**Product:** radio-controlled electric mover for heavy machines

**Who it is for**
- Rigging firms and machinery dealers who shift machine tools and presses inside factories. They buy it from us as a working tool.
- It stands under one end of the machine. Two passive skates, which they already own, carry the other end.
- Today they pull with a forklift or a winch, in aisles where neither fits.

**What it must do**
- Carry 10 t itself and move a 20 t machine on the three-point set.
- Travel at 7 m/min or more with 20 t.
- Steer on the spot under its full load, without turning the machine above it.
- Work for an hour of full-load driving between charges.
- Answer its handset from 40 m away. Stop and hold if the signal or the power fails.
- Be towable under its load when the battery is flat.
- Tolerate a load set down off centre. It may then steer more stiffly.

**Limits**
- Loading height: 190 mm at most.
- Length: 810 mm at most. Width: 750 mm at most, with any lifting grips at rest.
- Load face: at least 250 mm across, and it must not slip on painted steel.
- Mass: 165 kg at most. Four people must be able to lift it over a sill.

**Where it works**
- Level, dry concrete floors indoors. Short moves, many starts and turns.
- Crews handle it roughly. Rollers will wear and must be replaceable in a workshop with hand tools.

**Business**
- 200 a year.
- Middle price: buyers compare it with hiring a forklift, but they will pay for a mover that lasts.
- Processes and suppliers are open.

**Design reasoning**

**What 10 t asks of a low machine**

The payload weighs 98.1 kN. With the mover's own weight, each of four rollers carries about 24.9 kN. Rolling 20 t at 2 to 3 per cent resistance takes 4 to 6 kN. Turning on the spot is harder, because the treads scrub sideways.

**Layout and drive**

1. **Four rollers, with left and right driven separately.** Two rollers would carry about 50 kN each and would not stand by themselves. Steered bogies would need pivots and actuators under a 190 mm load face. I use four rollers, 130 mm across and 90 mm wide, with axles 180 mm apart. The two sides steer by speed difference.

2. **Steering sizes the drive.** Scrub takes 4 × 24.9 kN × 0.09 m / (2 × 0.249 m) × 0.065 m = 1.17 kN m a side, times floor friction. Some grip goes into driving, so I take 1.1 kN m. At a friction of 0.6 that is 660 N m.

3. **One 1000 W, 48 V motor a side.** It gives 2.8 N m at 3,400 rpm and 7.6 N m at peak. An 80:1 planetary gearbox and a 14:30 gear pair make 171:1. At 85 per cent efficiency a side has 408 N m rated and about 1,100 N m at peak. Both sides pull 2 × 408 / 0.065 = 12.55 kN. Steering therefore runs above the rating, for short periods; how long the motors bear 660 / 408 = 1.6 times their rated torque must be worked out.

4. **Motors crosswise, one ahead of the turntable and one behind.** Gearbox, motor and brake are 110 + 124 + 36 = 270 mm long, and the middle bay is 304 mm wide. End to end, two units would need 540 mm. Staggered, the two sides are the same drive turned half a turn.

5. **An idler gear joins the two rollers of a side.** The frame has no rocker, so a roller can run light. Driving only one would risk losing grip. Two more motors would not fit. Three 30-tooth gears of module 3 span the 180 mm exactly.

6. **Case-hardened 16MnCr5 gears.** Peak force at the pinion mesh is 1,100 N m / 45 mm = 24.4 kN on a 32 mm face. With the mesh's losses the gearbox gives 535 N m, within its peak rating of 600 N m. The resultant on its output, 535 N m / (21 mm × cos 20°) = 27 kN, is close to the 30 kN radial rating, which the maker must confirm for the mesh, 30 mm out from the flange. The pinion has a 0.15 degree helix to follow the axles' camber under load. The gears run in a closed case packed with grease.

**Carrying the load down to the floor**

7. **A free turntable on a thrust ball bearing, with a slide ring as outrigger.** A greased bronze ring alone would resist with about 98.1 kN × 0.1 × 0.134 m = 1.3 kN m. The 100 × 135 × 25 mm ball bearing turns almost freely. Beyond its ball circle, 59 mm from the centre, a load would tip the disc. A bronze ring of 250 to 284 mm therefore lies 0.25 mm under the rim and catches it. The king pin has 0.2 mm play in its bush, so the disc reaches the ring before the pin binds. A rubber pad, 280 mm across, grips the machine.

8. **Two ribs of 20 mm S355 under the bearing seat.** Each carries 49 kN over 304 mm and is 91 mm high at the middle. The moment is 24.5 kN × (152 − 30) mm = 3.0 kN m, which gives 108 MPa.

9. **Fixed axles, with bearings in the rollers.** A 35 mm axle in 42CrMo4 rests in the inner wall and the side plate. At peak drive, shared evenly by a side's two rollers, the inner bearing puts about 43 kN on it, 37 kN from the teeth and 6 kN from the payload, 21 mm from the wall's support. The wall takes 41 kN of it and of the outer bearing's load. In a turn, scrub of about 23 kN at the floor adds 23 kN × 65 / 144 = 10 kN, so the moment there is 51 kN × 21 mm = 1.07 kN m, or 254 MPa. A sealed spherical roller bearing locates the roller. A needle bearing inside the gear takes the gear forces where they arise.

10. **Cast polyurethane rubber treads, 12.5 mm thick, on C45 hubs.** Steel rollers would mark floors and grip poorly. Grooves and side lips key the tread to the hub.

11. **Side plates that come off.** If they were welded on, neither spindle nor driver would reach the inner walls, and rollers could not be changed. Shoes on each side plate bear up against the end plates, so the load does not hang on screws.

**Battery box, stops and cables**

12. **The battery box floats.** Motors fill the frame, so the 48 V, 30 Ah battery and the electronics ride in an aluminium box in front. Bolted on rigidly, its castors could be forced to carry payload on a bump. It hangs on two rubber mounts and stands on two castors, free to rise 5 degrees. Its lid is 28 mm below the load face.

13. **Brakes close without power.** Each holds 4 N m × 171 = 686 N m at the rollers. The handset's stop, a lost signal and the emergency stop button act past the controller. To tow a dead mover, 24 V from outside through the charge socket lifts the brakes.

14. **Cables.** Motor cables pass through grommets in the front plate and ribs. They are tied so that only free bends flex when the box rocks.

**Making 200 a year**

- Frame: laser-cut S355 with tabs and slots, welded. A casting would need patterns and much the same machining. Bearing seats, axle bores and the slide ring's groove are machined after welding.
- Gears: turned, hobbed, hardened and ground on their seats.
- Axles, hubs and seat: turned. Hub and axle fits are ground.
- Box: 2.5 mm aluminium 5052, laser-cut, bent and welded.
- Treads: cast round the hub in a plain pot, then turned true.
- Bought: motors, gearboxes, brakes, bearings, castors, latches, battery, driver and radio.

**Assembly and service**

1. Weld and machine the frame, then take off the side plates and coat everything.
2. Push axles and idler studs through the inner walls from the middle bay.
3. Fit gear motors, pinions, idlers and gear cases.
4. Slide on the rollers, fit their circlips, then side plates and keepers.
5. Measure the fitted thrust bearing, face the slide ring to suit, glue it in and fit the turntable.
6. Tie the cables, close belly and bays, screw on the handles, hang the box and fit its electronics.

To change a roller, remove the bay cover, keepers, shoe screws and side plate, then one circlip.

**Against the brief**

- 10 t carried, 20 t moved: to be tested. The pull is enough by calculation, but the treads and both end plates' outer ends need a load test.
- 7 m/min with 20 t: met. 3,400 / 171 × π × 0.13 m = 8.1 m/min at rated torque.
- Steering under load: to be tested. By calculation a friction of 0.6 takes 660 N m of the 1,100 N m peak; at 1.0 it takes the whole peak.
- One hour of driving: to be tested. 6 kN × 0.15 m/s at about 68 per cent overall efficiency takes 1.3 kW, so 1.44 kWh would last 1.1 h.
- 40 m radio range: to be tested.
- Stop, hold and towing: provided; to be tested.
- Off-centre load: missed. Beyond 90 mm fore or aft the mover tips onto its skids, and within that its rollers, axles and top plate are not worked out for it. It turns more stiffly on the ring. The axles must move further apart. To lie under the pad's rim they need 280 − 180 = 100 mm, but only 74 mm of length is left; with a pad of 250 mm, 70 mm would do.
- Height 172 of 190 mm, length 736 of 810 mm over the latches, width 678 of 750 mm with bails hanging: met.
- Load face 280 mm, for at least 250 mm: met. Grip on painted steel: to be tested.
- Mass: met, 151 of 165 kg. I budgeted 137 kg; the groups add up to 62 + 32 + 30 + 12 + 15 = 151 kg. At four bails that is 38 kg a person. The box puts 15 kg some 0.33 m ahead of the middle, so with bails set evenly about the turntable the front pair would lift about 50 kg each. All four bails therefore sit 15 × 0.33 / 151 = 0.033 m further forward.
- Roller change with hand tools: met with a complete spare, by the steps above. Gear and bearings are pressed into the hub.
- Rough handling and long life: not shown. Gear teeth and bearings need a life sum, the box a knock test.
- Price: not costed.

Trade-offs, and what stays open:

- The treads carry more than faster wheels of this size are rated for. Their pressure and squeeze must be worked out for the chosen rubber, and their life tested.
- Without a rocker the floor must be level, and the full 10 t must stand central. Every 10 mm towards one pair of axles adds 2.7 kN to each of its rollers. Past 90 mm, still on the load face, the mover tips. Four steel skids under the frame's ends, 6 mm above the floor, then catch it. In front they touch at 2.9 degrees, when the battery box has used about 4.7 of its 5.2 degrees. A load on the pad's front rim then lies 55 mm ahead of the axle and the skids 119 mm, so the two carry 98.1 × 55 / 119 = 45 kN. Each inner wall is bent by 23 kN × 119 mm = 2.7 kN m, or about 100 MPa. A load that slides there on the move hits harder, so this needs a tipping test. Treads, bearings and axles must still be worked out for a load on the pad's rim, 90 mm fore or aft and √(140² − 90²) = 107 mm to one side, which puts 98.1 × (249 + 107) / 498 = 70 kN on one roller, and the top plate for the load on its slide ring.
- The front plate is 16 mm thick, for about 2 kg and 4 mm of length more, because pull bends its outer ends. At 12 mm, if one shoe took it all, steering would give about 250 MPa and peak torque 420 MPa, past yield. At 16 mm the peak gives 420 × (12 / 16)² = 236 MPa. This still needs a proof pull. In reverse, and on one side in every turn, the pull falls on the rear plate, 12 mm thick and 95 mm high at the wall. Alone it would see 420 × 119 / 95 = 526 MPa at the peak. How far the deck welded to it helps must be worked out, or the plate made thicker. The front plate grows forward, away from the left gear motor.
- The mover is not waterproof.
- A step of more than 6 mm stops the mover at its skids. A lower one does too when the load squeezes the treads, and more so once they have worn.
- The emergency stop button is on the left only. Under a load, the handset's stop is the one to use. Before release this needs a second button on the right, or a risk assessment that shows one is enough.

**A load on the rim, not yet worked out**

The model that follows does not have rollers, axles and a top plate worked out for a load on the pad's rim. That holds up its release.

design.py (build123d, millimetres) builds the pieces and their assembly, and ends with product, the parts list, where each made piece names the folder of its shop programs. Its other words: bodies: what moves as one, the first standing still; joins: how the copies of a body hold; joints: a tree, each at 0 in the pose drawn; stops: copies that meet at the end of a range; couples: gears, screws, belts and cables; followers: pushed along until they touch; rolls: how it runs on the floor; cables: drawn only; order: each copy with the way it comes from, and how far; show: about six seconds of the product at work; along: threaded on before the wire is fixed; bends: pressed aside as the other moves; carries: the load of its use; yearly: how many are made in a year; spec: the ratings, loads, sizes and flows of such a product; drives: what moves each axis; tools: tool points with their payload. Part 1 of 4:

FILE: design.py
"""Radio-controlled powered machinery skate: carries 10 t, moves 20 t.

The origin lies on the floor under the turntable, and the battery box points to -y.
The left drive is the right one turned half a turn about the turntable's axis.
"""

import math

from build123d import *


# Frame: a welded grid of S355 plate; the side plates are screwed on last, so that spindle and driver reach the inner walls
PLATE = 12
FRAME_X = 310  # outer face of a side plate
FRAME_FRONT, FRAME_REAR = -220, 243
FRONT_T = 16  # the rollers' pull bends the front plate's outer ends
FRONT_FACE = FRAME_FRONT + PLATE - FRONT_T  # it stands out from the side plates
FRAME_LOW, FRAME_TOP = 20, 139
END_LOW, END_TOP = 31, 119  # the clipped ends
CLIP_FRONT, CLIP_REAR = (-192, -151), 170  # where the clips run out
BAY_X = FRAME_X - PLATE  # inner face of a side plate
WALL_X = 152  # inner face of an inner wall
WALL_OUT = WALL_X + PLATE
RIB_Y, RIB_T = 50, 20
TAB_Z, TAB_H, TAB_PLAY = 75, 30, 0.4  # tabs and slots locate the plates for welding
TOP_X, TOP_T = 158, 10
COVER_END = 152  # the bay covers meet the rear deck here
DECK_T, DECK_R = 4, 10
DECK_SLOPE = math.atan2(FRAME_TOP - END_TOP, FRAME_REAR - CLIP_REAR)
REAR_PLATE_TOP = END_TOP - DECK_T
COVER_T, COVER_GAP = 5, 0.5
COVER_SCREWS = [(FRAME_X - PLATE / 2, y) for y in (-195, -30, 135)] + [(190, FRAME_FRONT + PLATE / 2)]
BELLY_X, BELLY_T, BELLY_SCREW_X = 148, 2, 125
BELLY_SCREW_Y = (FRAME_FRONT + PLATE / 2, -RIB_Y, RIB_Y, FRAME_REAR - PLATE / 2)
SHOE, SHOE_Z, SHOE_LIP, SHOE_PLAY = (40, 25, 28), 39, 8, 0.2  # two on each side plate bear up against the end plates
SHOE_X, SHOE_TOP, SHOE_SCREWS, SHOE_THREAD = BAY_X - SHOE[0] / 2, SHOE_Z + SHOE[2], (-10, 10), 14
WINDOW_X, WINDOW_Z = -15, (52, 101)  # room for the left gearbox in the front plate
EDGE_THREAD = 11  # depth of the threads in the plates' edges
SKID, SKID_BEVEL = (30, 50, 14), 8  # under the frame's ends, 6 mm above the floor, to catch a mover that tips
GROMMET_HOLE, GROMMET_BORE, GROMMET_FLANGE, GROMMET_LIP = 28, 21, 33, 2
RIGHT_WAY, LEFT_WAY = (131, 58), (131, 104)  # x and z of each motor's cable way

# Rollers: each turns on a fixed axle, whose head and circlip pass the side force into the inner wall
ROLLER_D, ROLLER_W, ROLLER_X, ROLLER_Y = 130, 90, 204, 90
TREAD_R, TREAD_CROWN, TREAD_LIP = 5, 0.5, 3  # its lips reach down both faces of the hub
AXLE_Z = ROLLER_D / 2
AXLE_END_D, AXLE_TO = 30, FRAME_X + 6
AXLE_D, AXLE_PLAY, AXLE_STEP_X, AXLE_HEAD, AXLE_HEAD_X = 35, 0.02, 294, (42, 3.6), WALL_X + 4
AXLE_CHAMFER, SLOT_PLAY = 0.8, 2  # the keeper's slot takes up the scatter of the bay's width
SPOT_D, SPOT_DEEP = 44, 0.5  # the wall is spot-faced round each axle
HUB_D, HUB_X, COLLAR_D, HUB_SHOULDER = 105, 199.5, 96, 65
BOND_GROOVE, BOND_GROOVES = (5, 1.5), (18, 36, 54, 72)  # they key the tread to the hub
OUTER_BEARING, OUTER_BEARING_X = (AXLE_D, 72, 28), 258.5  # 22207-2RS locates the roller
INNER_BEARING, INNER_BEARING_X = (AXLE_D, 50, 30), 166  # NKI 35/30 runs inside the gear, in its grease
SEAT_GRIP = 0.02  # outer rings that turn under the load sit tight, in seats ground to within 0.01; the bearings have C3 clearance
CLIP_X = OUTER_BEARING_X + OUTER_BEARING[2]
BORE_GROOVE = (75, 2.65)  # DIN 472 72 x 2.5
SUPPORT_RING = (45, 35.1, 2.5)  # DIN 988 gives the axle's circlip a sharp face to bear on
AXLE_CLIP, AXLE_CLIP_X = (1.5, 33, 1.6, 3.9, 5.6), CLIP_X + SUPPORT_RING[2]  # DIN 471: thickness, groove diameter, groove width, ring width, lug height
SPACER_D, SPACER_BORE, END_PLAY = 41, 35.2, 0.3  # the gear's bore centres the middle spacer
SPACERS = {
    "inner": (WALL_OUT - SPOT_DEEP + END_PLAY, INNER_BEARING_X),
    "middle": (INNER_BEARING_X + INNER_BEARING[2], OUTER_BEARING_X),
}
KEEPER_T, KEEPER_TILT, KEEPER_FLAT, KEEPER_TIP = 3, 11, 11.5, 14
KEEPER_SCREWS, KEEPER_H, KEEPER_R = (22, 64), 40, 9  # along the keeper, from the axle

# Final drive: gearbox 80:1, then 14:30; an idler joins the two rollers
MODULE, PRESSURE_ANGLE, BACKLASH = 3, 20, 0.15
PINION_TEETH, GEAR_TEETH, IDLER_TEETH, PINION_SHIFT = 14, 30, 30, 0.4
GEARBOX_RATIO = 80
GEAR_X, GEAR_W, PINION_X, PINION_W = INNER_BEARING_X, 32, 164, 34  # pinion and gearbox output stay clear of the roller through its end play
PINION_HELIX = -0.15  # degrees, left-handed: its teeth lie along the roller gear's when the load cambers the axles; drawn straight
PINION_RISE, PINION_REACH = 10, 67.13  # degrees above the line of the axles; centre distance of the shifted pair
PINION_Y = ROLLER_Y + PINION_REACH * math.cos(math.radians(PINION_RISE))
PINION_Z = AXLE_Z + PINION_REACH * math.sin(math.radians(PINION_RISE))
PINION_TURN = PINION_RISE * (1 + GEAR_TEETH / PINION_TEETH) + 180 / PINION_TEETH
# Each pinion and roller gear has a shank: a plain seat centres it, and an involute spline beyond the hob's run-out takes the torque
SPLINE_MODULE, SPLINE_BACKLASH = 1.5, 0.1
GEAR_SPLINE, GEAR_SPLINE_X, GEAR_SEAT_D, GEAR_SEAT_X, GEAR_GRIP, GEAR_BOSS_D, GEAR_BORE = 40, (236, 257), 66, 217, 0.09, 76, 42
PINION_SPLINE, PINION_SPLINE_X, PINION_SEAT_D, PINION_SEAT_X, PINION_PLAY, PINION_RECESS = 21, (116, 134), 36, 148, 0.02, (11, 12)
IDLER_BEARING, IDLER_RING_W, SHIM = (30, 55, 34), 33, (42, 30.06, 1)  # SL04 5006-PP
SNAP_RING, SNAP_GAP, SNAP_GROOVE, SNAP_SPAN = (59, 53, 1.5), 4, 2.1, 28.2  # WRE 55, in the two grooves of its outer ring; the span is over their outer flanks
IDLER_LAND, IDLER_RECESS, RECESS_R = 25, 64, 1  # the gear's land lies between the snap rings
IDLER_BEARING_X = WALL_OUT + SHIM[2]
IDLER_WASHER_X, IDLER_WASHER = IDLER_BEARING_X + IDLER_BEARING[2], (40, 12)
STUD_D, STUD_HEAD, STUD_FLATS, STUD_THREAD, STUD_TO = IDLER_BEARING[0], (40, 6), 36, 28, IDLER_WASHER_X - 0.5

# Gear case: a band under the gears, welded to a cover; it is packed with grease and sealed to the wall with liquid gasket
GUARD_T, GUARD_R, GUARD_Y, GUARD_LOW, GUARD_RAMPS = 3, 4.5, (-139.5, 191), 15.5, (29, 46.5)  # sizes of its inner face
CASE_T, CASE_X, CASE_TOP, CASE_GAP = 2, 200, 119, 1  # collars and washer run in the cover's holes with this gap
CASE_EAR, CASE_EAR_CLIP, CASE_SCREWS = 136, (130, 126), [(y, 130) for y in (-120, 0, 120)]
TONGUE_X, TONGUE_Y, TONGUE_SCREW_Y = 150, (-98, 132), (-70, 17, 104)  # the band's tongue lies under the wall's keel
KEEL_Y = (-122, 156)
NIPPLE_AT = (183, 130)  # over the pinion's mesh

# Gear motor with its brake
GEARBOX_D, GEARBOX_L, GEARBOX_PCD, GEARBOX_THREAD, PILOT_D, PILOT_H = 110, 110, 96, 18, 68, 11
OUTPUT_D, OUTPUT_FROM, OUTPUT_FLOOR, OUTPUT_THREAD = 50, 98, PINION_SPLINE_X[0] - 1, 13
MOTOR_FLANGE_T, MOTOR_L, MOTOR_D, MOTOR_PCD, MOTOR_THREAD, MOTOR_SPIGOT = 10, 124, 96, 100, 14, (70, 3)
MOTOR_BEARING, MOTOR_SHAFT = (17, 40, 12), 14
STATOR_D, STATOR_BORE, STATOR_L = 84, 48, 68
TERMINAL_BOX, MOTOR_SOCKET_X, MOTOR_SOCKET_Z = (28, 54, 40), -61, -70
PHASE_SOCKET_Y, BRAKE_SOCKET_Y, HALL_SOCKET_Y = -14, 4.5, 19
BRAKE_D, BRAKE_L, BRAKE_PCD, BRAKE_DISC, BRAKE_PLATE, BRAKE_GAP, BRAKE_HUB = 87, 36.3, 72, 6, 5, 0.2, 24
BRAKE_LEADS = 19
PHASE_PLUG, SIGNAL_PLUG, BRAKE_PLUG, PLUG_DEPTH = (20, 18), (12, 14), (10, 14), 6  # diameter and length outside the socket

# Turntable
DISC_D, DISC_Z, DISC_T = 290, 151.5, 17.5  # the load covers it
PAD_D, PAD_T, PAD_HOLE = 280, 3, 20
LOAD_Z = DISC_Z + DISC_T + PAD_T
THRUST, THRUST_BALL, THRUST_BALLS = (100, 135, 25), 13.5, 24  # 51120
THRUST_Z = DISC_Z - THRUST[2]
SEAT_D, SEAT_Z, SEAT_TOP, SEAT_BOSS_D, SEAT_BOSS_Z = 156, 111, 147.5, 64, 94.5
SEAT_NOTCH, SEAT_PLAY = 67.5, 0.4  # half the width of the notch in each rib; room in the top plate's hole
BUSH = (35, 39, 30)
KING_FLANGE_T, KING_SPIGOT_D, KING_SPIGOT_H, KING_PCD, KING_Z, KING_THREAD = 14, 40, 8, 72, 94, 24
KING_PLAY, THRUST_PLAY, KING_BLEND = 0.05, 0.02, 4
JOURNAL_PLAY = 0.2  # the disc tilts onto the slide ring before the pin bears on the bush's edges
SLIDE_D, SLIDE_BORE, SLIDE_PLAY = 284, 250, 0.4  # greased; it carries the rim when the load is off centre
SLIDE_T, SLIDE_GAP = 3.85, 0.25  # the ring is faced to suit the fitted bearing and its glue, so that the gap is 0.2 to 0.3
SLIDE_Z = DISC_Z - SLIDE_GAP - SLIDE_T
RETAINER_D, RETAINER_T = 56, 5
FELT_D, FELT_BORE, FELT_T = SEAT_D - 1, THRUST[1] + 3, 5  # on the seat's rim, squeezed by a fifth

# Handles: heights are measured from the bail's pivot
HANDLE_Y, HANDLE_MID, HANDLE_Z = 102, -33, 111.5  # their middle lies forward, under the centre of mass with the box
HANDLE_L, HANDLE_LOBE, HANDLE_TOP, HANDLE_LOW, HANDLE_WAIST = 106, 22, 19.5, -17.5, 96
HANDLE_BASE_T, HANDLE_CAP_T, HANDLE_GROOVE = 19, 4, 8.4
HANDLE_FLARE = (47, 0.3)  # from here each mouth of the groove widens at this slope, to clear the bail's bends
HANDLE_SCREWS = [(x, y) for x in (-40, 40) for y in (-10.5, 11.5)]
BAIL_D, BAIL_W, BAIL_DROP, BAIL_R, BAIL_STUB = 8, 122, 47, 12, 34
BAIL_OUT = HANDLE_BASE_T - HANDLE_GROOVE / 2

# Battery box: y is measured from its front face
BOX_X, BOX_LONG, BOX_LOW, BOX_TOP = 295, 253, 26, 144
BOX_GAP = 2  # behind the box, so that it can rock
BOX_Y = FRONT_FACE - BOX_GAP - BOX_LONG
SHEET, BEND_R = 2.5, 2.5
FLOOR_Z = BOX_LOW + SHEET
SKIRT_LOW, SKIRT_TOP = 41, 101
CHIN = SKIRT_LOW - BOX_LOW  # the 45 degree bevel under the front
SLOPE = BOX_TOP - SKIRT_TOP  # the lid's 45 degree slope
FRONT_Y, FRONT_TOP = 3, 72  # the tray's wall behind the lid's skirt
PANEL_X, PANEL_Y, PANEL_TOP, LIP_TOP = 112, 16, 118, 56
CHEEK = 15  # each cheek runs this far out and forward
CHEEK_TOP = PANEL_TOP - CHEEK
LIP_X, SHOULDER_X, MOUTH_X = 113, 128.6, 129.5
POCKET_X, POCKET_Z, POCKET_Y = 239.5, 50, (62, 70)
POCKET_BACK = 76
BOX_WALL_X = 280
VENT_Y, VENT_Z, VENT_RINGS, VENT_SLOT, VENT_BAR = 65.5, 96.5, (14.5, 19.5, 24.5), 2.8, 2.5
# The box hangs on two rubber mounts and stands on its castors, so that it follows the floor and never takes the load
MOUNT_X, MOUNT_Z, MOUNT_D, MOUNT_HOLE, MOUNT_SLEEVE, MOUNT_L, MOUNT_WASHER_T, MOUNT_SQUEEZE = 255, 122, 24, 19, 12, 8, 2, 0.5
BOX_SCREWS = [(-MOUNT_X, MOUNT_Z), (MOUNT_X, MOUNT_Z)]
BOX_RISE = math.degrees(math.asin(BOX_GAP / (BOX_TOP - MOUNT_Z)))
# The lid hooks over four pins; it comes off forward and up, which the latches bar
LID_END, LID_WAY, LID_TRAVEL = BOX_LONG - SHEET - 0.5, 45, 150
LID_PIN_D, LID_PIN_L, LID_PIN_Y, LID_PIN_Z, LID_SLOT = 6, 8, (130, 228), 131.5, 6.3
RAIL_X, RAIL_FROM, RAIL_TO, RAIL_H = BOX_WALL_X - SHEET - 1.6, 115, 248, 20
LATCH_X, LATCH_Z, LATCH_NOTCH = 188, 62, (29, 70)  # z of the lever's pivot
LATCH_SCREWS, LEVER_PIVOT, LOOP_PIVOT, HOOK_Y = (-11, 1), (0, 8.5), (-8, 7.5), 12.5
LOOP_PIN_D, LOOP_PIN_Z, LATCH_OPEN = 4, 6.5, 80
LOOP_PLAY = 0.15  # the catch is set in its slots to take this up
CATCH_T, HOOK_H, HOOK_LIP, CATCH_SCREWS = 1.5, 10.3, 3, [(-12, 25), (12, 25)]
LID_PAD, LID_SQUEEZE = (40, 8, 4), 0.8  # behind each latch the lid is drawn down on a rubber pad
LID_PAD_Z = FRONT_TOP - LID_SQUEEZE
CATCH_SET = 2  # slots under the screw heads set the latch's draw
CASTOR_X, CASTOR_Y, CASTOR_D, CASTOR_W, CASTOR_TRAIL, CASTOR_HUB = 269, 33, 40, 18, 9, 20
CASTOR_DROP, CASTOR_FLATS = POCKET_Z - CASTOR_D / 2, 22
PANEL_Z, LAMP_X, METER_X, BUTTON_X = 77, (-75, 87), -11, 48
METER, METER_CUT, METER_DEEP = (69, 36), (66, 33), 20
METER_WINDOW, METER_KEYS = (46, 14), [(-3.5, -11), (11.5, -11)]
LAMP_D, LAMP_H, LAMP_STEM, LAMP_DEEP = 23, 11, 10, 15
BUTTON_D, BUTTON_DEEP = 19, 37

# Electrics in the box: size, middle on the floor and screws of each unit
BATTERY, BATTERY_AT, FOAM_T, FOAM_GAP = (300, 150, 100), (-65, 151), 3, 2
BATTERY_Z = FLOOR_Z + FOAM_GAP
BATTERY_SOCKET, BATTERY_PORT = (148, 112), (158, 118)  # y and z on its right and its left end
STRAP_X, STRAP_W, STRAP_T, STRAP_FOOT, STRAP_PLAY = (-150, 25), 30, 2, 19, 0.8
STRAP_SCREW_Y = BATTERY[1] / 2 + 13
BATTERY_STOP = (100, 16)
DRIVER, DRIVER_AT, DRIVER_SCREWS = (146, 90, 48), (173, 121), [(x, y) for x in (-78, 78) for y in (-35, 35)]
DRIVER_PHASES, DRIVER_SIGNALS = [(107, 44), (131, 62)], [(107, 66), (153, 66), (193, 62)]  # x and z on its rear face
DRIVER_STUDS, DRIVER_RETURN, DRIVER_PRECHARGE = [(128, 96), (176, 96)], (196, 86), (240, 86)
CONTACTOR, CONTACTOR_AT, CONTACTOR_SCREWS = (38, 36, 52), (138, 54), [(-25, 0), (25, 0)]
FUSE, FUSE_AT, FUSE_SCREWS = (42, 30, 22), (203, 54), [(-26, 0), (26, 0)]
CONVERTER, CONVERTER_AT, CONVERTER_SCREWS = (48, 42, 24), (-200, 50), [(-29, 0), (29, 0)]
RECEIVER, RECEIVER_AT, RECEIVER_SCREWS = (38, 56, 20), (-248, 128), [(0, -33), (0, 33)]
EAR_T, STUD_H, POLE_X, FUSE_POLE_X = 3, 6, 10, 14
UNIT_SCREWS = [
    (at[0] + x, at[1] + y)
    for at, screws in ((DRIVER_AT, DRIVER_SCREWS), (CONTACTOR_AT, CONTACTOR_SCREWS), (FUSE_AT, FUSE_SCREWS), (CONVERTER_AT, CONVERTER_SCREWS), (RECEIVER_AT, RECEIVER_SCREWS))
    for x, y in screws
]
STRAP_SCREWS = [(x, BATTERY_AT[1] + s * STRAP_SCREW_Y) for x in STRAP_X for s in (-1, 1)]
BOARD, BOARD_AT, BOARD_HOLES, STANDOFF_L = (104, 58, 1.6), (217, 212), [(x, y) for x in (-47, 47) for y in (-24, 24)], 10
BOARD_Z = BOX_LOW + STANDOFF_L
BOARD_SCREWS = [(BOARD_AT[0] + x, BOARD_AT[1] + y) for x, y in BOARD_HOLES]
BOARD_SOCKETS = {
    "driver": (-24, -19), "contactor": (-10, -19), "right lamp": (-1, -19), "left lamp": (7, -19), "supply": (16, -19), "precharge": (28, -19), "fan": (39, -19),
    "right brake": (-37, 20), "left brake": (-27, 20), "release": (-16, 20), "stop": (-2, 20), "receiver": (16, 20),
}
FAN, FAN_T, FAN_PITCH, FAN_BORE, FAN_HUB = 60, 15, 50, 57, 29
AERIAL_AT, CHARGE_PORT, STOP_AT = (120, 100), (165, 70), (205, 90)  # y and z on the left wall
STOP_DEEP, STOP_BLOCK = 47, 38
CABLE_CLIP, CLIP_BORE, CLIP_WALL = (19, 19, 1.5), 12, 1.2
CLIP_OUT = CABLE_CLIP[2] + CLIP_BORE / 2
FRONT_CLIP_X, FRONT_CLIP_Z, REAR_CLIP_X, REAR_CLIP_Z = (-60, 70), 106, (-190, -60, 70), 128
TIE_BUNDLE, TIE_W, TIE_T, TIE_HEAD = 19, 4.8, 1.3, (8, 5.6, 7.9)
TIE_OFF = GROMMET_LIP + TIE_HEAD[2] / 2
TIE_Y, RIB_TIE_Y = (FRONT_FACE - TIE_OFF, FRAME_FRONT + PLATE + TIE_OFF), RIB_Y + RIB_T / 2 + TIE_OFF

# Threads and fasteners
PITCH = {3: 0.5, 4: 0.7, 5: 0.8, 6: 1, 8: 1.25, 10: 1.5, 12: 1.75, 16: 2}
CLEAR = {3: 3.4, 4: 4.5, 5: 5.5, 6: 6.6, 8: 9, 10: 11, 12: 13.5, 16: 17.5}
CLINCH = {3: (4.2, 6.3, 1.5), 4: (5.4, 7.9, 2), 5: (6.4, 8.7, 2), 6: (8.7, 11, 4)}  # shank, body, height
UP = (Align.CENTER, Align.CENTER, Align.MIN)
DOWN = (Align.CENTER, Align.CENTER, Align.MAX)


def polar(r, degrees):
    return r * math.cos(math.radians(degrees)), r * math.sin(math.radians(degrees))


KEEPER_TURNS = (180 - KEEPER_TILT, KEEPER_TILT)  # both keepers point to the middle
KEEPER_HOLES = [(s * (ROLLER_Y - polar(r, KEEPER_TILT)[0]), AXLE_Z + polar(r, KEEPER_TILT)[1]) for s in (-1, 1) for r in KEEPER_SCREWS]
HANDLE_HOLES = [(HANDLE_MID + s * HANDLE_Y + x, HANDLE_Z + y) for s in (-1, 1) for x, y in HANDLE_SCREWS]
GEARBOX_HOLES = [polar(GEARBOX_PCD / 2, a) for a in (45, 135, 225, 315)]
MOTOR_HOLES = [polar(MOTOR_PCD / 2, a) for a in (45, 135, 225, 315)]
KING_HOLES = [polar(KING_PCD / 2, a) for a in (45, 135, 225, 315)]
BRAKE_HOLES = [polar(BRAKE_PCD / 2, a) for a in (90, 210, 330)]
FAN_HOLES = [(x, y) for x in (-FAN_PITCH / 2, FAN_PITCH / 2) for y in (-FAN_PITCH / 2, FAN_PITCH / 2)]


# ---------------------------------------------------------------- features that many pieces share


def turned(profile):
    """A piece turned about z from its half section, given as (r, z)."""
    with BuildPart() as piece:
        with BuildSketch(Plane.XZ):
            Polygon(*profile, align=None)
        revolve(axis=Axis.Z)
    return piece.part


def flat_ring(outside, bore, thickness):
    with BuildPart() as ring:
        Cylinder(outside / 2, thickness, align=UP)
        Hole(bore / 2)
    return ring.part


def drill_depth(d, thread):
    return thread + 3 * PITCH[d]


def blind_thread(d, thread):
    """A tapped hole down from z = 0, with the drill's run-on and point."""
    core, deep = (d - PITCH[d]) / 2, drill_depth(d, thread)
    return turned([(0, 0), (d / 2, 0), (d / 2, -thread), (core, -thread), (core, -deep), (0, -deep - core / math.tan(math.radians(59)))])


def edge_hole(x, y, way, thickness=PLATE):
    """The place of a hole in the upper (1) or lower (-1) edge of a plate."""
    return Location((x, y, thickness / 2), (-90 * way, 0, 0))


def folded(plane, outside, thickness, radius):
    """The section of a bent sheet: the metal lies to the right of the line of its outer face."""
    points = [Vector(p) for p in outside]
    rights = [(b - a).normalized().cross(Vector(0, 0, 1)) for a, b in zip(points, points[1:])]
    inside = [p + (a + b) * (thickness / (1 + a.dot(b))) for p, a, b in zip(points, rights[:1] + rights, rights + rights[-1:])]
    with BuildSketch(plane) as section:
        Polygon(*inside, *reversed(points), align=None)
        for k, (a, b) in enumerate(zip(rights, rights[1:]), 1):
            convex, concave = (points[k], inside[k]) if a.cross(b).Z < 0 else (inside[k], points[k])
            fillet(section.vertices().sort_by_distance(convex)[0], radius + thickness)
            fillet(section.vertices().sort_by_distance(concave)[0], radius)
    return section.sketch


def tip_radius(count, module=MODULE, shift=0):
    return module * (count / 2 + 1 + shift)


def root_radius(count, module=MODULE, shift=0):
    return module * (count / 2 - 1.25 + shift)


def teeth(count, module=MODULE, shift=0, backlash=BACKLASH, clearance=0):
    """The outline of a spur gear or a spline with a tooth on +x."""
    pitch, angle = module * count / 2, math.radians(PRESSURE_ANGLE)
    base, tip, root = pitch * math.cos(angle), tip_radius(count, module, shift) + clearance, root_radius(count, module, shift)
    thickness = module * (math.pi / 2 + 2 * shift * math.tan(angle)) - backlash
    involute = lambda r: math.sqrt(max(r * r / base**2 - 1, 0)) - math.acos(min(base / r, 1))
    half = lambda r: math.degrees(thickness / (2 * pitch) + involute(pitch) - involute(r))
    start = max(base, root + 0.4 * module)
    radii = [start + (tip - start) * k / 4 for k in range(5)]
    foot = min(half(start) + math.degrees(0.25 * module / root), 170 / count)
    with BuildSketch() as outline:
        with BuildLine():
            for k in range(count):
                at = 360 * k / count
                for s in (-1, 1):
                    Spline(*[polar(r, at + s * half(r)) for r in radii])
                    TangentArc(polar(root, at + s * foot), polar(start, at + s * half(start)), tangent=polar(1, at + s * (foot - 55)))
                ThreePointArc(polar(tip, at - half(tip)), polar(tip, at), polar(tip, at + half(tip)))
                ThreePointArc(polar(root, at + foot), polar(root, at + 180 / count), polar(root, at + 360 / count - foot))
        make_face()
    return outline.sketch


def spline(count):
    return teeth(count, SPLINE_MODULE, backlash=SPLINE_BACKLASH)


def socket_radius(count):
    """The bore that a spline's socket is broached from."""
    return SPLINE_MODULE * (count / 2 - 0.8)


def spline_socket(count):
    with BuildSketch() as socket:
        add(teeth(count, SPLINE_MODULE, backlash=0, clearance=0.2 * SPLINE_MODULE))
        Circle(socket_radius(count))
    return socket.sketch


# ---------------------------------------------------------------- frame: plates lie in x, y with their thickness up z


def make_side_plate():
    with BuildPart() as plate:
        with BuildSketch():
            Polygon(
                (FRAME_FRONT, END_LOW), (CLIP_FRONT[0], END_LOW), (CLIP_FRONT[1], FRAME_LOW), (CLIP_REAR, FRAME_LOW),
                (FRAME_REAR, END_LOW), (FRAME_REAR, END_TOP), (CLIP_REAR, FRAME_TOP), (FRAME_FRONT, FRAME_TOP), align=None,
            )
            with Locations((-ROLLER_Y, AXLE_Z), (ROLLER_Y, AXLE_Z)):
                Circle(AXLE_END_D / 2, mode=Mode.SUBTRACT)
            with Locations(*HANDLE_HOLES, *KEEPER_HOLES):
                Circle(6 / 2, mode=Mode.SUBTRACT)
        extrude(amount=PLATE)
        chamfer(plate.edges().filter_by(GeomType.CIRCLE).filter_by(lambda e: e.radius > AXLE_END_D / 2 - 1), 0.4)
        with Locations(*[edge_hole(y, FRAME_TOP, 1) for _, y in COVER_SCREWS[:-1]]):
            add(blind_thread(4, EDGE_THREAD), mode=Mode.SUBTRACT)
    return plate.part


def make_shoe():  # its lip takes the rollers' pull; y runs inward from the side plate's end
    long, wide, high = SHOE
    with BuildPart() as shoe:
        Box(long, wide, high + SHOE_LIP, align=(Align.CENTER, Align.MIN, Align.MIN))
        with Locations((0, 0, high)):
            Box(long, PLATE + SHOE_PLAY, SHOE_LIP, align=(Align.CENTER, Align.MIN, Align.MIN), mode=Mode.SUBTRACT)
        with Locations(*[(x, PLATE / 2, high) for x in SHOE_SCREWS]):
            Hole(CLEAR[6] / 2)
    return shoe.part


def make_skid():  # z = 0 bears on the lower edges of an inner wall and an end plate
    with BuildPart() as skid:
        Box(*SKID, align=DOWN)
        chamfer(skid.edges().filter_by(Axis.X).group_by(Axis.Z)[0], SKID_BEVEL)
    return skid.part


def wall_bore(d):
    """A bore with its lead-ins, down from the wall's outer face."""
    return turned([(0, 0), (d / 2 + 0.4, 0), (d / 2, -0.4), (d / 2, 0.4 - PLATE), (d / 2 + 0.4, -PLATE), (0, -PLATE)])


def axle_seat():
    """Spot face, bore and the recess for the axle's head, down from the wall's outer face."""
    bore, recess, floor = AXLE_D / 2, AXLE_HEAD[0] / 2 + 0.25, AXLE_HEAD_X - WALL_OUT
    return turned([
        (0, 0), (SPOT_D / 2, 0), (SPOT_D / 2, -SPOT_DEEP), (bore + 0.4, -SPOT_DEEP), (bore, -SPOT_DEEP - 0.4),
        (bore, floor + 0.4), (bore + 0.4, floor), (recess, floor), (recess, -PLATE), (0, -PLATE),
    ])


def inner_wall(end):
    """Carries the axles' inner ends, the idler and, at the front (-1) or the rear (1), one gear motor."""
    front, rear = FRAME_FRONT + PLATE, FRAME_REAR - PLATE
    knee = (CLIP_REAR - DECK_T * math.tan(DECK_SLOPE / 2), FRAME_TOP - DECK_T)
    step = [(rear, knee[1] - (rear - knee[0]) * math.tan(DECK_SLOPE)), knee, (COVER_END, knee[1]), (COVER_END, FRAME_TOP)]  # the rear deck lies in it
    (first, last), drop = sorted(end * y for y in KEEL_Y), FRAME_LOW - GUARD_LOW
    keel = [(first - drop, FRAME_LOW), (first, GUARD_LOW), (last, GUARD_LOW), (last + drop, FRAME_LOW)]
    outer = lambda y, z: Location((y, z, PLATE)) if end > 0 else Location((y, z, 0), (180, 0, 0))
    with BuildPart() as wall:
        with BuildSketch() as outline:
            Polygon((front, FRAME_LOW), *keel, (rear, FRAME_LOW), *step, (front, FRAME_TOP), align=None)
            fillet(outline.vertices().sort_by_distance(knee)[0], DECK_R)
            with Locations((front - PLATE / 2, TAB_Z), (rear + PLATE / 2, TAB_Z)):
                Rectangle(PLATE, TAB_H)
            with Locations((-RIB_Y, TAB_Z), (RIB_Y, TAB_Z)):
                Rectangle(RIB_T + TAB_PLAY, TAB_H + TAB_PLAY, mode=Mode.SUBTRACT)
            with Locations(*CASE_SCREWS):
                Circle(5 / 2, mode=Mode.SUBTRACT)
        extrude(amount=PLATE)
        with Locations(outer(-ROLLER_Y, AXLE_Z), outer(ROLLER_Y, AXLE_Z)):
            add(axle_seat(), mode=Mode.SUBTRACT)
        with Locations(outer(0, AXLE_Z)):
            add(wall_bore(STUD_D), mode=Mode.SUBTRACT)
        with Locations(outer(end * PINION_Y, PINION_Z)):
            add(wall_bore(PILOT_D), mode=Mode.SUBTRACT)
            with Locations(*GEARBOX_HOLES):
                CounterSinkHole(CLEAR[10] / 2, 2.24 * 10 / 2, counter_sink_angle=90)
        with Locations(*[edge_hole(end * y, GUARD_LOW, -1) for y in TONGUE_SCREW_Y]):
            add(blind_thread(4, EDGE_THREAD), mode=Mode.SUBTRACT)
    return wall.part


def make_right_inner_wall():
    return inner_wall(1)


def make_left_inner_wall():
    return inner_wall(-1)


def make_rib():
    with BuildPart() as rib:
        with BuildSketch():
            with Locations((0, (FRAME_LOW + FRAME_TOP) / 2)):
                Rectangle(2 * WALL_X, FRAME_TOP - FRAME_LOW)
            with Locations((0, TAB_Z)):
                Rectangle(2 * WALL_OUT, TAB_H)
            with Locations((0, SEAT_Z)):
                Rectangle(2 * SEAT_NOTCH, FRAME_TOP, align=(Align.CENTER, Align.MIN), mode=Mode.SUBTRACT)
            with Locations(RIGHT_WAY, (-RIGHT_WAY[0], RIGHT_WAY[1])):
                Circle(GROMMET_HOLE / 2, mode=Mode.SUBTRACT)
        extrude(amount=RIB_T)
        with Locations(*[edge_hole(s * BELLY_SCREW_X, FRAME_LOW, -1, RIB_T) for s in (-1, 1)]):
            add(blind_thread(5, EDGE_THREAD), mode=Mode.SUBTRACT)
    return rib.part


def end_plate(top, thickness=PLATE):
    """Ties the inner walls together and rests on the side plates' shoes; its lower edge rises to their clipped ends."""
    notch = BAY_X - SHOE[0] - 4
    right = [(WALL_OUT, FRAME_LOW), (ROLLER_X, END_LOW), (notch, END_LOW), (notch, SHOE_TOP), (BAY_X, SHOE_TOP), (BAY_X, top)]
    with BuildPart() as plate:
        with BuildSketch() as outline:
            Polygon(*right, *[(-x, z) for x, z in reversed(right)], align=None)
            fillet([outline.vertices().sort_by_distance((s * notch, SHOE_TOP))[0] for s in (-1, 1)], 3)
            with Locations(*[(s * (WALL_X + PLATE / 2), TAB_Z) for s in (-1, 1)]):
                Rectangle(PLATE + TAB_PLAY, TAB_H + TAB_PLAY, mode=Mode.SUBTRACT)
        extrude(amount=thickness)
        with Locations(*[edge_hole(s * BELLY_SCREW_X, FRAME_LOW, -1) for s in (-1, 1)]):
            add(blind_thread(5, EDGE_THREAD), mode=Mode.SUBTRACT)
        with Locations(*[edge_hole(s * SHOE_X + x, SHOE_TOP, -1) for s in (-1, 1) for x in SHOE_SCREWS]):
            add(blind_thread(6, SHOE_THREAD), mode=Mode.SUBTRACT)
    return plate.part


def make_front_plate():
    with BuildPart() as plate:
        add(end_plate(FRAME_TOP, FRONT_T))
        with BuildSketch() as window:
            with Locations((-WALL_X, WINDOW_Z[0])):
                Rectangle(WALL_X + WINDOW_X, WINDOW_Z[1] - WINDOW_Z[0], align=(Align.MIN, Align.MIN))
            fillet(window.vertices(), 5)
        extrude(amount=FRONT_T, mode=Mode.SUBTRACT)
        with Locations(RIGHT_WAY, LEFT_WAY):
            Hole(GROMMET_HOLE / 2)
        with Locations(*BOX_SCREWS):
            Hole(8 / 2)
        with Locations(*[edge_hole(s * COVER_SCREWS[-1][0], FRAME_TOP, 1) for s in (-1, 1)]):
            add(blind_thread(4, EDGE_THREAD), mode=Mode.SUBTRACT)
    return plate.part


def make_rear_plate():
    return end_plate(REAR_PLATE_TOP)


def make_top_plate():
    with BuildPart() as plate:
        with BuildSketch():
            with Locations((0, (FRONT_FACE + CLIP_REAR) / 2)):
                Rectangle(2 * TOP_X, CLIP_REAR - FRONT_FACE)
            Circle((SEAT_D + SEAT_PLAY) / 2, mode=Mode.SUBTRACT)
        extrude(amount=TOP_T)
        with Locations((0, 0, SLIDE_Z - FRAME_TOP)):
            add(flat_ring(SLIDE_D + SLIDE_PLAY, SLIDE_BORE - SLIDE_PLAY, SLIDE_T), mode=Mode.SUBTRACT)  # the slide ring's groove
    return plate.part


def make_rear_deck():
    with BuildPart() as deck:
        extrude(folded(Plane.YZ, [(COVER_END, FRAME_TOP), (CLIP_REAR, FRAME_TOP), (FRAME_REAR, END_TOP)], DECK_T, DECK_R), amount=BAY_X - COVER_GAP, both=True)
    return deck.part


def bay_cover(side):
    with BuildPart() as cover:
        with BuildSketch() as outline:
            with Locations((side * (TOP_X + COVER_GAP + FRAME_X) / 2, (FRAME_FRONT + COVER_END) / 2)):
                Rectangle(FRAME_X - TOP_X - COVER_GAP, COVER_END - FRAME_FRONT)
            fillet(outline.vertices(), 1)
        extrude(amount=COVER_T)
        with Locations(*[(side * x, y, COVER_T) for x, y in COVER_SCREWS]):
            CounterSinkHole(CLEAR[4] / 2, 2.24 * 4 / 2, counter_sink_angle=90)
    return cover.part


def make_right_bay_cover():
    return bay_cover(1)


def make_left_bay_cover():
    return bay_cover(-1)


def make_belly_plate():
    with BuildPart() as plate:
        with BuildSketch():
            with Locations((0, (FRAME_FRONT + FRAME_REAR) / 2)):
                RectangleRounded(2 * BELLY_X, FRAME_REAR - FRAME_FRONT, 4)
            with Locations(*[(s * BELLY_SCREW_X, y) for s in (-1, 1) for y in BELLY_SCREW_Y]):
                Circle(CLEAR[5] / 2, mode=Mode.SUBTRACT)
            with Locations((0, -PINION_Y), (0, PINION_Y)), GridLocations(20, 0, 9, 1):
                SlotOverall(70, 6, rotation=90, mode=Mode.SUBTRACT)  # air for the motors
        extrude(amount=BELLY_T)
    return plate.part


def guard_line(out=0):
    """The band's inner face from its front end round to its rear end, or a line that lies so far outside it."""
    front, rear, low = GUARD_Y[0] - out, GUARD_Y[1] + out, GUARD_LOW - out
    first, last = (ramp + out * (2 - math.sqrt(2)) for ramp in GUARD_RAMPS)
    return [(front, CASE_TOP), (front, low + first), (front + first, low), (rear - last, low), (rear, low + last), (rear, CASE_TOP)]


def make_gear_guard():  # its ramps ride over what lies on the floor
    low = GUARD_LOW - GUARD_T
    with BuildPart() as guard:
        extrude(folded(Plane.YZ.offset(WALL_OUT), guard_line(), GUARD_T, GUARD_R), amount=CASE_X - WALL_OUT, dir=(1, 0, 0))
        chamfer(guard.edges().filter_by(Axis.Y).group_by(Axis.Z)[-1].group_by(Axis.X)[-1], CASE_T)  # room for the cover's bend
        with Locations((TONGUE_X, TONGUE_Y[0], low)):
            Box(WALL_OUT - TONGUE_X, TONGUE_Y[1] - TONGUE_Y[0], GUARD_T, align=(Align.MIN, Align.MIN, Align.MIN))
        with Locations(*[Location((WALL_X + PLATE / 2, y, low), (180, 0, 0)) for y in TONGUE_SCREW_Y]):
            CounterSinkHole(CLEAR[4] / 2, 2.24 * 4 / 2, counter_sink_angle=90)
    return guard.part


def make_gear_cover():
    (front, _), *under, (rear, _) = guard_line(GUARD_T)
    section = [(CASE_X, GUARD_LOW - GUARD_T), (CASE_X, CASE_TOP), (WALL_OUT, CASE_TOP), (WALL_OUT, CASE_EAR)]
    with BuildPart() as cover:
        extrude(folded(Plane.XZ, section, CASE_T, CASE_T), amount=rear, both=True)
        with BuildSketch(Plane.YZ):
            Polygon((front, CASE_EAR), *under, (rear, CASE_EAR_CLIP[1]), (CASE_EAR_CLIP[0], CASE_EAR), align=None)  # the ear is clipped under the rear deck
            with Locations((-ROLLER_Y, AXLE_Z), (ROLLER_Y, AXLE_Z)):
                Circle(COLLAR_D / 2 + CASE_GAP, mode=Mode.SUBTRACT)
            with Locations((0, AXLE_Z)):
                Circle(IDLER_WASHER[0] / 2 + CASE_GAP, mode=Mode.SUBTRACT)
            with Locations(*CASE_SCREWS):
                Circle(CLEAR[5] / 2, mode=Mode.SUBTRACT)
        extrude(amount=ROLLER_X, mode=Mode.INTERSECT)
        with Locations((*NIPPLE_AT, CASE_TOP)):
            Cylinder(CLINCH[6][0] / 2, CASE_T, align=UP, mode=Mode.SUBTRACT)
    return cover.part


# ---------------------------------------------------------------- rollers and gears: z runs outward along the axle


def from_x(zero, profile):
    """A half section given as (r, x) on the right side, with z = 0 put at x = zero."""
    return [(r, x - zero) for r, x in profile]


def hub_rim(grooves=()):
    """The faces that the tread is bonded to."""
    r, (wide, deep) = HUB_D / 2, BOND_GROOVE
    half = [(COLLAR_D / 2, 0), (COLLAR_D / 2, TREAD_LIP), (r - 2, TREAD_LIP), (r, TREAD_LIP + 2)]
    keys = [point for z in grooves for point in ((r, z - wide / 2), (r - deep, z - wide / 2), (r - deep, z + wide / 2), (r, z + wide / 2))]
    return half + keys + [(a, ROLLER_W - z) for a, z in reversed(half)]


def hub_outside(grooves=()):
    """From the collar's end to the outer face; z = 0 is the tread's inner face."""
    return from_x(ROLLER_X, [(COLLAR_D / 2 - 0.5, HUB_X), (COLLAR_D / 2, HUB_X + 0.5)]) + hub_rim(grooves)[1:]


def hub_bores():
    """The bearing's seat from the outer face and the gear's seat from the collar, each as far as the spline."""
    large, seat, small, face = (OUTER_BEARING[1] - SEAT_GRIP) / 2, GEAR_SEAT_D / 2, socket_radius(GEAR_SPLINE), ROLLER_X + ROLLER_W
    start, end = GEAR_SPLINE_X[0], GEAR_SPLINE_X[1] - 1
    bearing = [(large + 1, face), (large, face - 1), (large, OUTER_BEARING_X), (HUB_SHOULDER / 2, OUTER_BEARING_X), (HUB_SHOULDER / 2, end), (small, end)]
    gear = [(seat + 1, HUB_X), (seat, HUB_X + 1), (seat, start - 2), (small, start)]
    return from_x(ROLLER_X, bearing), from_x(ROLLER_X, gear)


def make_roller_hub():
    bearing, gear = hub_bores()
    with BuildPart() as hub:
        add(turned(hub_outside(BOND_GROOVES) + bearing + gear[::-1]))
        with Locations((0, 0, CLIP_X - ROLLER_X)):
            Cylinder(BORE_GROOVE[0] / 2, BORE_GROOVE[1], align=UP, mode=Mode.SUBTRACT)
        extrude(spline_socket(GEAR_SPLINE), amount=ROLLER_W, mode=Mode.SUBTRACT)
    return hub.part


def make_tread():
    shoulder = ROLLER_D / 2 - TREAD_CROWN
    with BuildPart() as tread:
        with BuildSketch(Plane.XZ) as section:
            Polygon((shoulder, 0), (ROLLER_D / 2, ROLLER_W / 2), (shoulder, ROLLER_W), *reversed(hub_rim(BOND_GROOVES)), align=None)
            fillet(section.vertices().group_by(Axis.X)[-2], TREAD_R)
        revolve(axis=Axis.Z)
    return tread.part


def gear_shank():
    """From the spline's end to the teeth; z = 0 is the gear's inner face."""
    tip, neck, seat = tip_radius(GEAR_SPLINE, SPLINE_MODULE), root_radius(GEAR_SPLINE, SPLINE_MODULE) - 0.25, (GEAR_SEAT_D + GEAR_GRIP) / 2
    start, end = GEAR_SPLINE_X
    return from_x(GEAR_X, [
        (tip, end), (tip, start), (neck, start), (neck, GEAR_SEAT_X), (seat - 1, GEAR_SEAT_X), (seat, GEAR_SEAT_X - 1),
        (seat, HUB_X), (GEAR_BOSS_D / 2, HUB_X), (GEAR_BOSS_D / 2, GEAR_X + GEAR_W),
    ])


def gear_bore():
    """The needle bearing's seat and its shoulder."""
    seat = (INNER_BEARING[1] - SEAT_GRIP) / 2
    return [(seat + 0.5, 0), (seat, 0.5), (seat, INNER_BEARING[2]), (GEAR_BORE / 2, INNER_BEARING[2])]


def make_roller_gear():
    (_, end), (_, start), *shank = gear_shank()
    with BuildPart() as gear:
        extrude(teeth(GEAR_TEETH), amount=GEAR_W)
        add(turned([(0, start), *shank, (0, GEAR_W)]))
        with BuildSketch(Plane.XY.offset(start)):
            add(spline(GEAR_SPLINE))
        extrude(amount=end - start)
        add(turned([(0, 0), *gear_bore(), (GEAR_BORE / 2, end - 0.5), (GEAR_BORE / 2 + 0.5, end), (0, end)]), mode=Mode.SUBTRACT)
    return gear.part


def pinion_shank():
    """From the spline's end to the teeth; z = 0 bears on the gearbox's output."""
    tip, neck, seat = tip_radius(PINION_SPLINE, SPLINE_MODULE), root_radius(PINION_SPLINE, SPLINE_MODULE) - 0.25, (PINION_SEAT_D - PINION_PLAY) / 2
    end, start = PINION_SPLINE_X
    return from_x(PINION_X, [(tip, end), (tip, start), (neck, start), (neck, PINION_SEAT_X), (tip, PINION_SEAT_X), (seat, PINION_SEAT_X + seat - tip), (seat, PINION_X)])


def make_pinion():  # it plugs into the gearbox from the roller bay
    (_, end), (_, start), *shank = pinion_shank()
    with BuildPart() as pinion:
        extrude(teeth(PINION_TEETH, shift=PINION_SHIFT), amount=PINION_W)
        add(turned([(0, start), *shank, (0, 0)]))
        with BuildSketch(Plane.XY.offset(end)):
            add(spline(PINION_SPLINE))
        extrude(amount=start - end)
        with Locations((0, 0, PINION_W)):
            CounterBoreHole(CLEAR[6] / 2, PINION_RECESS[0] / 2, PINION_RECESS[1])
    return pinion.part


def idler_bore():
    """From a face, through the snap ring's recess, to the start of the bearing's seat."""
    seat, recess, floor = (IDLER_BEARING[1] - SEAT_GRIP) / 2, IDLER_RECESS / 2, (GEAR_W - IDLER_LAND) / 2
    return [(recess, 0), (recess, floor), (seat + 0.5, floor), (seat, floor + 0.5)]


def make_idler_gear():
    half = idler_bore()
    with BuildPart() as gear:
        extrude(teeth(IDLER_TEETH), amount=GEAR_W)
        with BuildSketch(Plane.XZ) as bore:
            Polygon((0, 0), *half, *[(r, GEAR_W - z) for r, z in reversed(half)], (0, GEAR_W), align=None)
            fillet(bore.vertices().group_by(Axis.X)[-1].sort_by(Axis.Y)[1:3], RECESS_R)
        revolve(axis=Axis.Z, mode=Mode.SUBTRACT)
    return gear.part


def stud_outside():
    """From the tapped end to the back of the head; z = 0 bears on the wall's inner face."""
    fit, head, long = (STUD_D - AXLE_PLAY) / 2, STUD_HEAD[0] / 2, STUD_TO - WALL_X
    return [(fit - AXLE_CHAMFER, long), (fit, long - AXLE_CHAMFER), (fit, 0), (head, 0), (head, 0.5 - STUD_HEAD[1]), (head - 0.5, -STUD_HEAD[1])]


def make_idler_stud():  # its screw, tightened to 180 N m, clamps the bearing's inner ring to the wall
    outside = stud_outside()
    with BuildPart() as stud:
        add(turned([(0, outside[0][1]), *outside, (0, outside[-1][1])]))
        with Locations((0, 0, outside[0][1])):
            add(blind_thread(16, STUD_THREAD), mode=Mode.SUBTRACT)
        with Locations(*[(0, s * (STUD_FLATS + STUD_HEAD[0]) / 2, 0) for s in (-1, 1)]):
            Box(STUD_HEAD[0], STUD_HEAD[0], STUD_HEAD[1], align=DOWN, mode=Mode.SUBTRACT)  # spanner flats
    return stud.part


def make_idler_washer():
    return flat_ring(IDLER_WASHER[0], CLEAR[16], IDLER_WASHER[1])


def axle_outside():
    """From the outer end to the back of the head; z = 0 bears on the wall. The cone leads the roller on."""
    end, fit, head, back = (AXLE_END_D - AXLE_PLAY) / 2, (AXLE_D - AXLE_PLAY) / 2, AXLE_HEAD[0] / 2, AXLE_HEAD_X - AXLE_HEAD[1]
    return from_x(AXLE_HEAD_X, [
        (end - AXLE_CHAMFER, AXLE_TO), (end, AXLE_TO - AXLE_CHAMFER), (end, AXLE_STEP_X + fit - end), (fit, AXLE_STEP_X),
        (fit, AXLE_HEAD_X), (head, AXLE_HEAD_X), (head, back + 0.5), (head - 0.5, back),
    ])


def make_axle():
    outside, (_, groove, slot, _, _) = axle_outside(), AXLE_CLIP
    with BuildPart() as axle:
        add(turned([(0, outside[0][1]), *outside, (0, outside[-1][1])]))
        with Locations((0, 0, AXLE_CLIP_X - AXLE_HEAD_X)):
            add(flat_ring(AXLE_HEAD[0], groove, slot), mode=Mode.SUBTRACT)  # the circlip's groove
        with Locations((KEEPER_FLAT, 0, FRAME_X - AXLE_HEAD_X - SLOT_PLAY / 2)):
            Box(AXLE_D, AXLE_D, KEEPER_T + SLOT_PLAY, align=(Align.MIN, Align.CENTER, Align.MIN), mode=Mode.SUBTRACT)  # the keeper's slot
    return axle.part


def spacer(which):
    start, end = SPACERS[which]
    with BuildPart() as tube:
        Cylinder(SPACER_D / 2, end - start, align=UP)
        Hole(SPACER_BORE / 2)
        chamfer(tube.edges().filter_by(GeomType.CIRCLE), 0.5)
    return tube.part


def make_inner_spacer():
    return spacer("inner")


def make_middle_spacer():
    return spacer("middle")


def make_keeper():
    """Its tip lies in the axle's slot, so that the axle cannot turn."""
    near, far = KEEPER_SCREWS
    tip, middle = KEEPER_FLAT + 0.1, (near + far) / 2
    with BuildPart() as keeper:
        with BuildSketch() as outline:
            Polygon((tip, -KEEPER_TIP / 2), (middle, -KEEPER_H / 2 - 1), (far + KEEPER_R + 8, 0), (middle, KEEPER_H / 2 + 1), (tip, KEEPER_TIP / 2), align=None)
            fillet(outline.vertices().group_by(Axis.X)[1:][0] + outline.vertices().group_by(Axis.X)[-1], KEEPER_R - 1)
            fillet(outline.vertices().group_by(Axis.X)[0], 1)
            with Locations((near, 0), (far, 0)):
                Circle(CLEAR[6] / 2, mode=Mode.SUBTRACT)
        extrude(amount=KEEPER_T)
    return keeper.part


# ---------------------------------------------------------------- handles: z points away from the side plate


def handle_outline():
    with BuildSketch() as outline:
        with Locations((0, HANDLE_TOP - HANDLE_LOBE / 2)):
            SlotOverall(HANDLE_L, HANDLE_LOBE)
        with Locations((0, HANDLE_LOW)):
            Rectangle(HANDLE_WAIST, HANDLE_TOP - HANDLE_LOBE / 2 - HANDLE_LOW, align=(Align.CENTER, Align.MIN))
        fillet(outline.vertices().filter_by(lambda v: abs(abs(v.X) - HANDLE_WAIST / 2) < 0.01), 6)
        with Locations(*HANDLE_SCREWS):
            Circle(CLEAR[6] / 2, mode=Mode.SUBTRACT)
    return outline.sketch

def groove_side():
    """One wall of the groove in which the bail's ends turn, from beyond one mouth to beyond the other."""
    (start, slope), half, end = HANDLE_FLARE, HANDLE_GROOVE / 2, HANDLE_L / 2 + 6
    mouth = half + slope * (end - start)
    return [(-end, mouth), (-start, half), (start, half), (end, mouth)]


def make_handle_base():
    with BuildPart() as base:
        extrude(handle_outline(), amount=HANDLE_BASE_T)
        with BuildSketch(Plane.XY.offset(HANDLE_BASE_T - HANDLE_GROOVE)):
            Polygon(*[(x, -y) for x, y in groove_side()], *reversed(groove_side()), align=None)
        extrude(amount=HANDLE_GROOVE, mode=Mode.SUBTRACT)
    return base.part


def make_handle_cap():
    with BuildPart() as cap:
        extrude(handle_outline(), amount=HANDLE_CAP_T)
    return cap.part


def make_bail():
    x, end = BAIL_W / 2, BAIL_W / 2 - BAIL_STUB
    with BuildPart() as bail:
        with BuildLine():
            path = FilletPolyline((end, 0), (x, 0), (x, -BAIL_DROP), (-x, -BAIL_DROP), (-x, 0), (-end, 0), radius=BAIL_R)
        with BuildSketch(Plane.YZ.offset(end)):
            Circle(BAIL_D / 2)
        sweep(path=path)
    return bail.part


# ---------------------------------------------------------------- turntable


def seat_inside():
    """From the rim down: the thrust bearing's pocket, then the bush's seat and shoulder."""
    pocket, bush, floor = THRUST[1] / 2 + 0.5, BUSH[1] / 2, THRUST_Z - SEAT_Z
    return [
        (pocket + 1, SEAT_TOP - SEAT_Z), (pocket, SEAT_TOP - SEAT_Z - 1), (pocket, floor), (bush + 0.5, floor), (bush, floor - 0.5),
        (bush, floor - BUSH[2]), (bush - 1.5, floor - BUSH[2]), (bush - 1.5, SEAT_BOSS_Z - SEAT_Z),
    ]


def make_turntable_seat():  # z = 0 rests on the ribs
    low = SEAT_BOSS_Z - SEAT_Z
    with BuildPart() as seat:
        add(turned([(SEAT_BOSS_D / 2 - 1, low), (SEAT_BOSS_D / 2, low + 1), (SEAT_BOSS_D / 2, 0), (SEAT_D / 2, 0), (SEAT_D / 2, SEAT_TOP - SEAT_Z), *seat_inside()]))
    return seat.part


def make_turntable_disc():
    with BuildPart() as disc:
        Cylinder(DISC_D / 2, DISC_T, align=UP)
        Hole(KING_SPIGOT_D / 2)
        chamfer(disc.edges().filter_by(GeomType.CIRCLE), 1)
        with Locations(*[(x, y, DISC_T) for x, y in KING_HOLES]):
            CounterSinkHole(CLEAR[8] / 2, 2.24 * 8 / 2, counter_sink_angle=90)
    return disc.part


def king_ends():
    """The king pin's journal with the flange that centres the thrust bearing, and its spigot; z = 0 bears on the disc."""
    journal, flange, spigot, low = (BUSH[0] - JOURNAL_PLAY) / 2, (THRUST[0] - THRUST_PLAY) / 2, (KING_SPIGOT_D - KING_PLAY) / 2, KING_Z - DISC_Z
    below = [(journal - 1, low), (journal, low + 1), (journal, -KING_FLANGE_T), (flange - 1, -KING_FLANGE_T), (flange, 1 - KING_FLANGE_T), (flange, 0)]
    above = [(spigot - 1, KING_SPIGOT_H), (spigot, KING_SPIGOT_H - 1), (spigot, 0)]
    return below, above


def make_king_pin():
    below, above = king_ends()
    with BuildPart() as pin:
        add(turned([(0, below[0][1]), *below, *reversed(above), (0, KING_SPIGOT_H)]))
        fillet(pin.edges().filter_by(GeomType.CIRCLE).filter_by_position(Axis.Z, -KING_FLANGE_T, -KING_FLANGE_T).sort_by(SortBy.RADIUS)[0], KING_BLEND)
        with Locations(*KING_HOLES):
            Hole(8 / 2)
        with Locations(Location((0, 0, KING_Z - DISC_Z), (180, 0, 0))):
            add(blind_thread(12, KING_THREAD), mode=Mode.SUBTRACT)
    return pin.part


def make_retainer():
    return flat_ring(RETAINER_D, CLEAR[12], RETAINER_T)


def make_slide_ring():
    return flat_ring(SLIDE_D, SLIDE_BORE, SLIDE_T)


def make_dust_ring():
    return flat_ring(FELT_D, FELT_BORE, FELT_T)


def make_grip_pad():
    with BuildPart() as pad:
        Cylinder(PAD_D / 2, PAD_T, align=UP)
        with Locations(*KING_HOLES):
            Hole(PAD_HOLE / 2)
    return pad.part


# ---------------------------------------------------------------- battery box


def make_tray():
    lip_y, rear, tab_end = PANEL_Y + SHEET, BOX_LONG - 10, POCKET_X - SHEET
    floor = [(LIP_X, lip_y + CHIN + 3), (SHOULDER_X, FRONT_Y + CHIN + 3), (tab_end, FRONT_Y + CHIN + 3), (tab_end, POCKET_BACK), (BOX_X, POCKET_BACK), (BOX_X, rear)]
    lip = [(floor[0][1], BOX_LOW), (lip_y + CHIN, BOX_LOW), (lip_y, SKIRT_LOW), (lip_y, LIP_TOP)]
    shoulder = [(floor[1][1], BOX_LOW), (FRONT_Y + CHIN, BOX_LOW), (FRONT_Y, SKIRT_LOW), (FRONT_Y, FRONT_TOP)]
    pocket = [(POCKET_BACK, BOX_LOW), (POCKET_Y[1], BOX_LOW), (POCKET_Y[0], POCKET_Z), (FRONT_Y, POCKET_Z)]
    with BuildPart() as tray:
        with BuildSketch(Plane.XY.offset(BOX_LOW)):
            Polygon(*floor, *[(-x, y) for x, y in reversed(floor)], align=None)
            with Locations(*UNIT_SCREWS):
                Circle(CLINCH[4][0] / 2, mode=Mode.SUBTRACT)
            with Locations(*STRAP_SCREWS):
                Circle(CLINCH[5][0] / 2, mode=Mode.SUBTRACT)
            with Locations(*BOARD_SCREWS):
                Circle(CLINCH[3][0] / 2, mode=Mode.SUBTRACT)
        extrude(amount=SHEET)
        extrude(folded(Plane.YZ, [(BOX_LONG, BOX_TOP), (BOX_LONG, BOX_LOW), (rear, BOX_LOW)], SHEET, BEND_R), amount=BOX_X, both=True)
        extrude(folded(Plane.YZ, lip, SHEET, BEND_R), amount=LIP_X, both=True)
        for s in (-1, 1):
            extrude(folded(Plane.YZ.offset(s * SHOULDER_X), shoulder, SHEET, BEND_R), amount=tab_end - SHOULDER_X, dir=(s, 0, 0))
            extrude(folded(Plane.YZ.offset(s * POCKET_X), pocket, SHEET, BEND_R), amount=BOX_X - POCKET_X, dir=(s, 0, 0))
        with BuildSketch(Plane.XZ.offset(-BOX_LONG)):
            with Locations(*BOX_SCREWS):
                Circle(MOUNT_HOLE / 2)
            with Locations(RIGHT_WAY, LEFT_WAY):
                Circle(GROMMET_FLANGE / 2 + 3)
        extrude(amount=SHEET, mode=Mode.SUBTRACT)
        with BuildSketch(Plane.XZ.offset(-FRONT_Y)):
            with Locations(*[(s * LATCH_X, LATCH_Z + z) for s in (-1, 1) for z in LATCH_SCREWS]):
                Circle(CLEAR[3] / 2)
        extrude(amount=-SHEET, mode=Mode.SUBTRACT)
        with Locations(*[(s * CASTOR_X, CASTOR_Y, POCKET_Z) for s in (-1, 1)]):
            Hole(CLINCH[6][0] / 2)
    return tray.part


def make_panel():
    ends = [(s * (PANEL_X + CHEEK), PANEL_Y - CHEEK) for s in (1, -1)]
    with BuildPart() as panel:
        extrude(folded(Plane.XY.offset(SKIRT_LOW), [ends[0], (PANEL_X, PANEL_Y), (-PANEL_X, PANEL_Y), ends[1]], SHEET, BEND_R), amount=PANEL_TOP - SKIRT_LOW, dir=(0, 0, 1))
        for s in (-1, 1):  # the cheeks' upper edges follow the lid's slope
            with BuildSketch(Plane((s * PANEL_X, PANEL_Y, 0), x_dir=(1, -s, 0), z_dir=(-s, -1, 0))):
                Polygon((s * 1.5, PANEL_TOP), (s * CHEEK * math.sqrt(2), CHEEK_TOP), (s * CHEEK * math.sqrt(2), PANEL_TOP), align=None)
            extrude(amount=SHEET + 1, both=True, mode=Mode.SUBTRACT)
        with BuildSketch(Plane.XZ.offset(-PANEL_Y)):
            with Locations((METER_X, PANEL_Z)):
                Rectangle(*METER_CUT)
            with Locations((BUTTON_X, PANEL_Z)):
                Circle(BUTTON_D / 2 + 0.1)
            with Locations(*[(x, PANEL_Z) for x in LAMP_X]):
                Circle(LAMP_STEM / 2 + 0.1)
        extrude(amount=-SHEET, mode=Mode.SUBTRACT)
    return panel.part
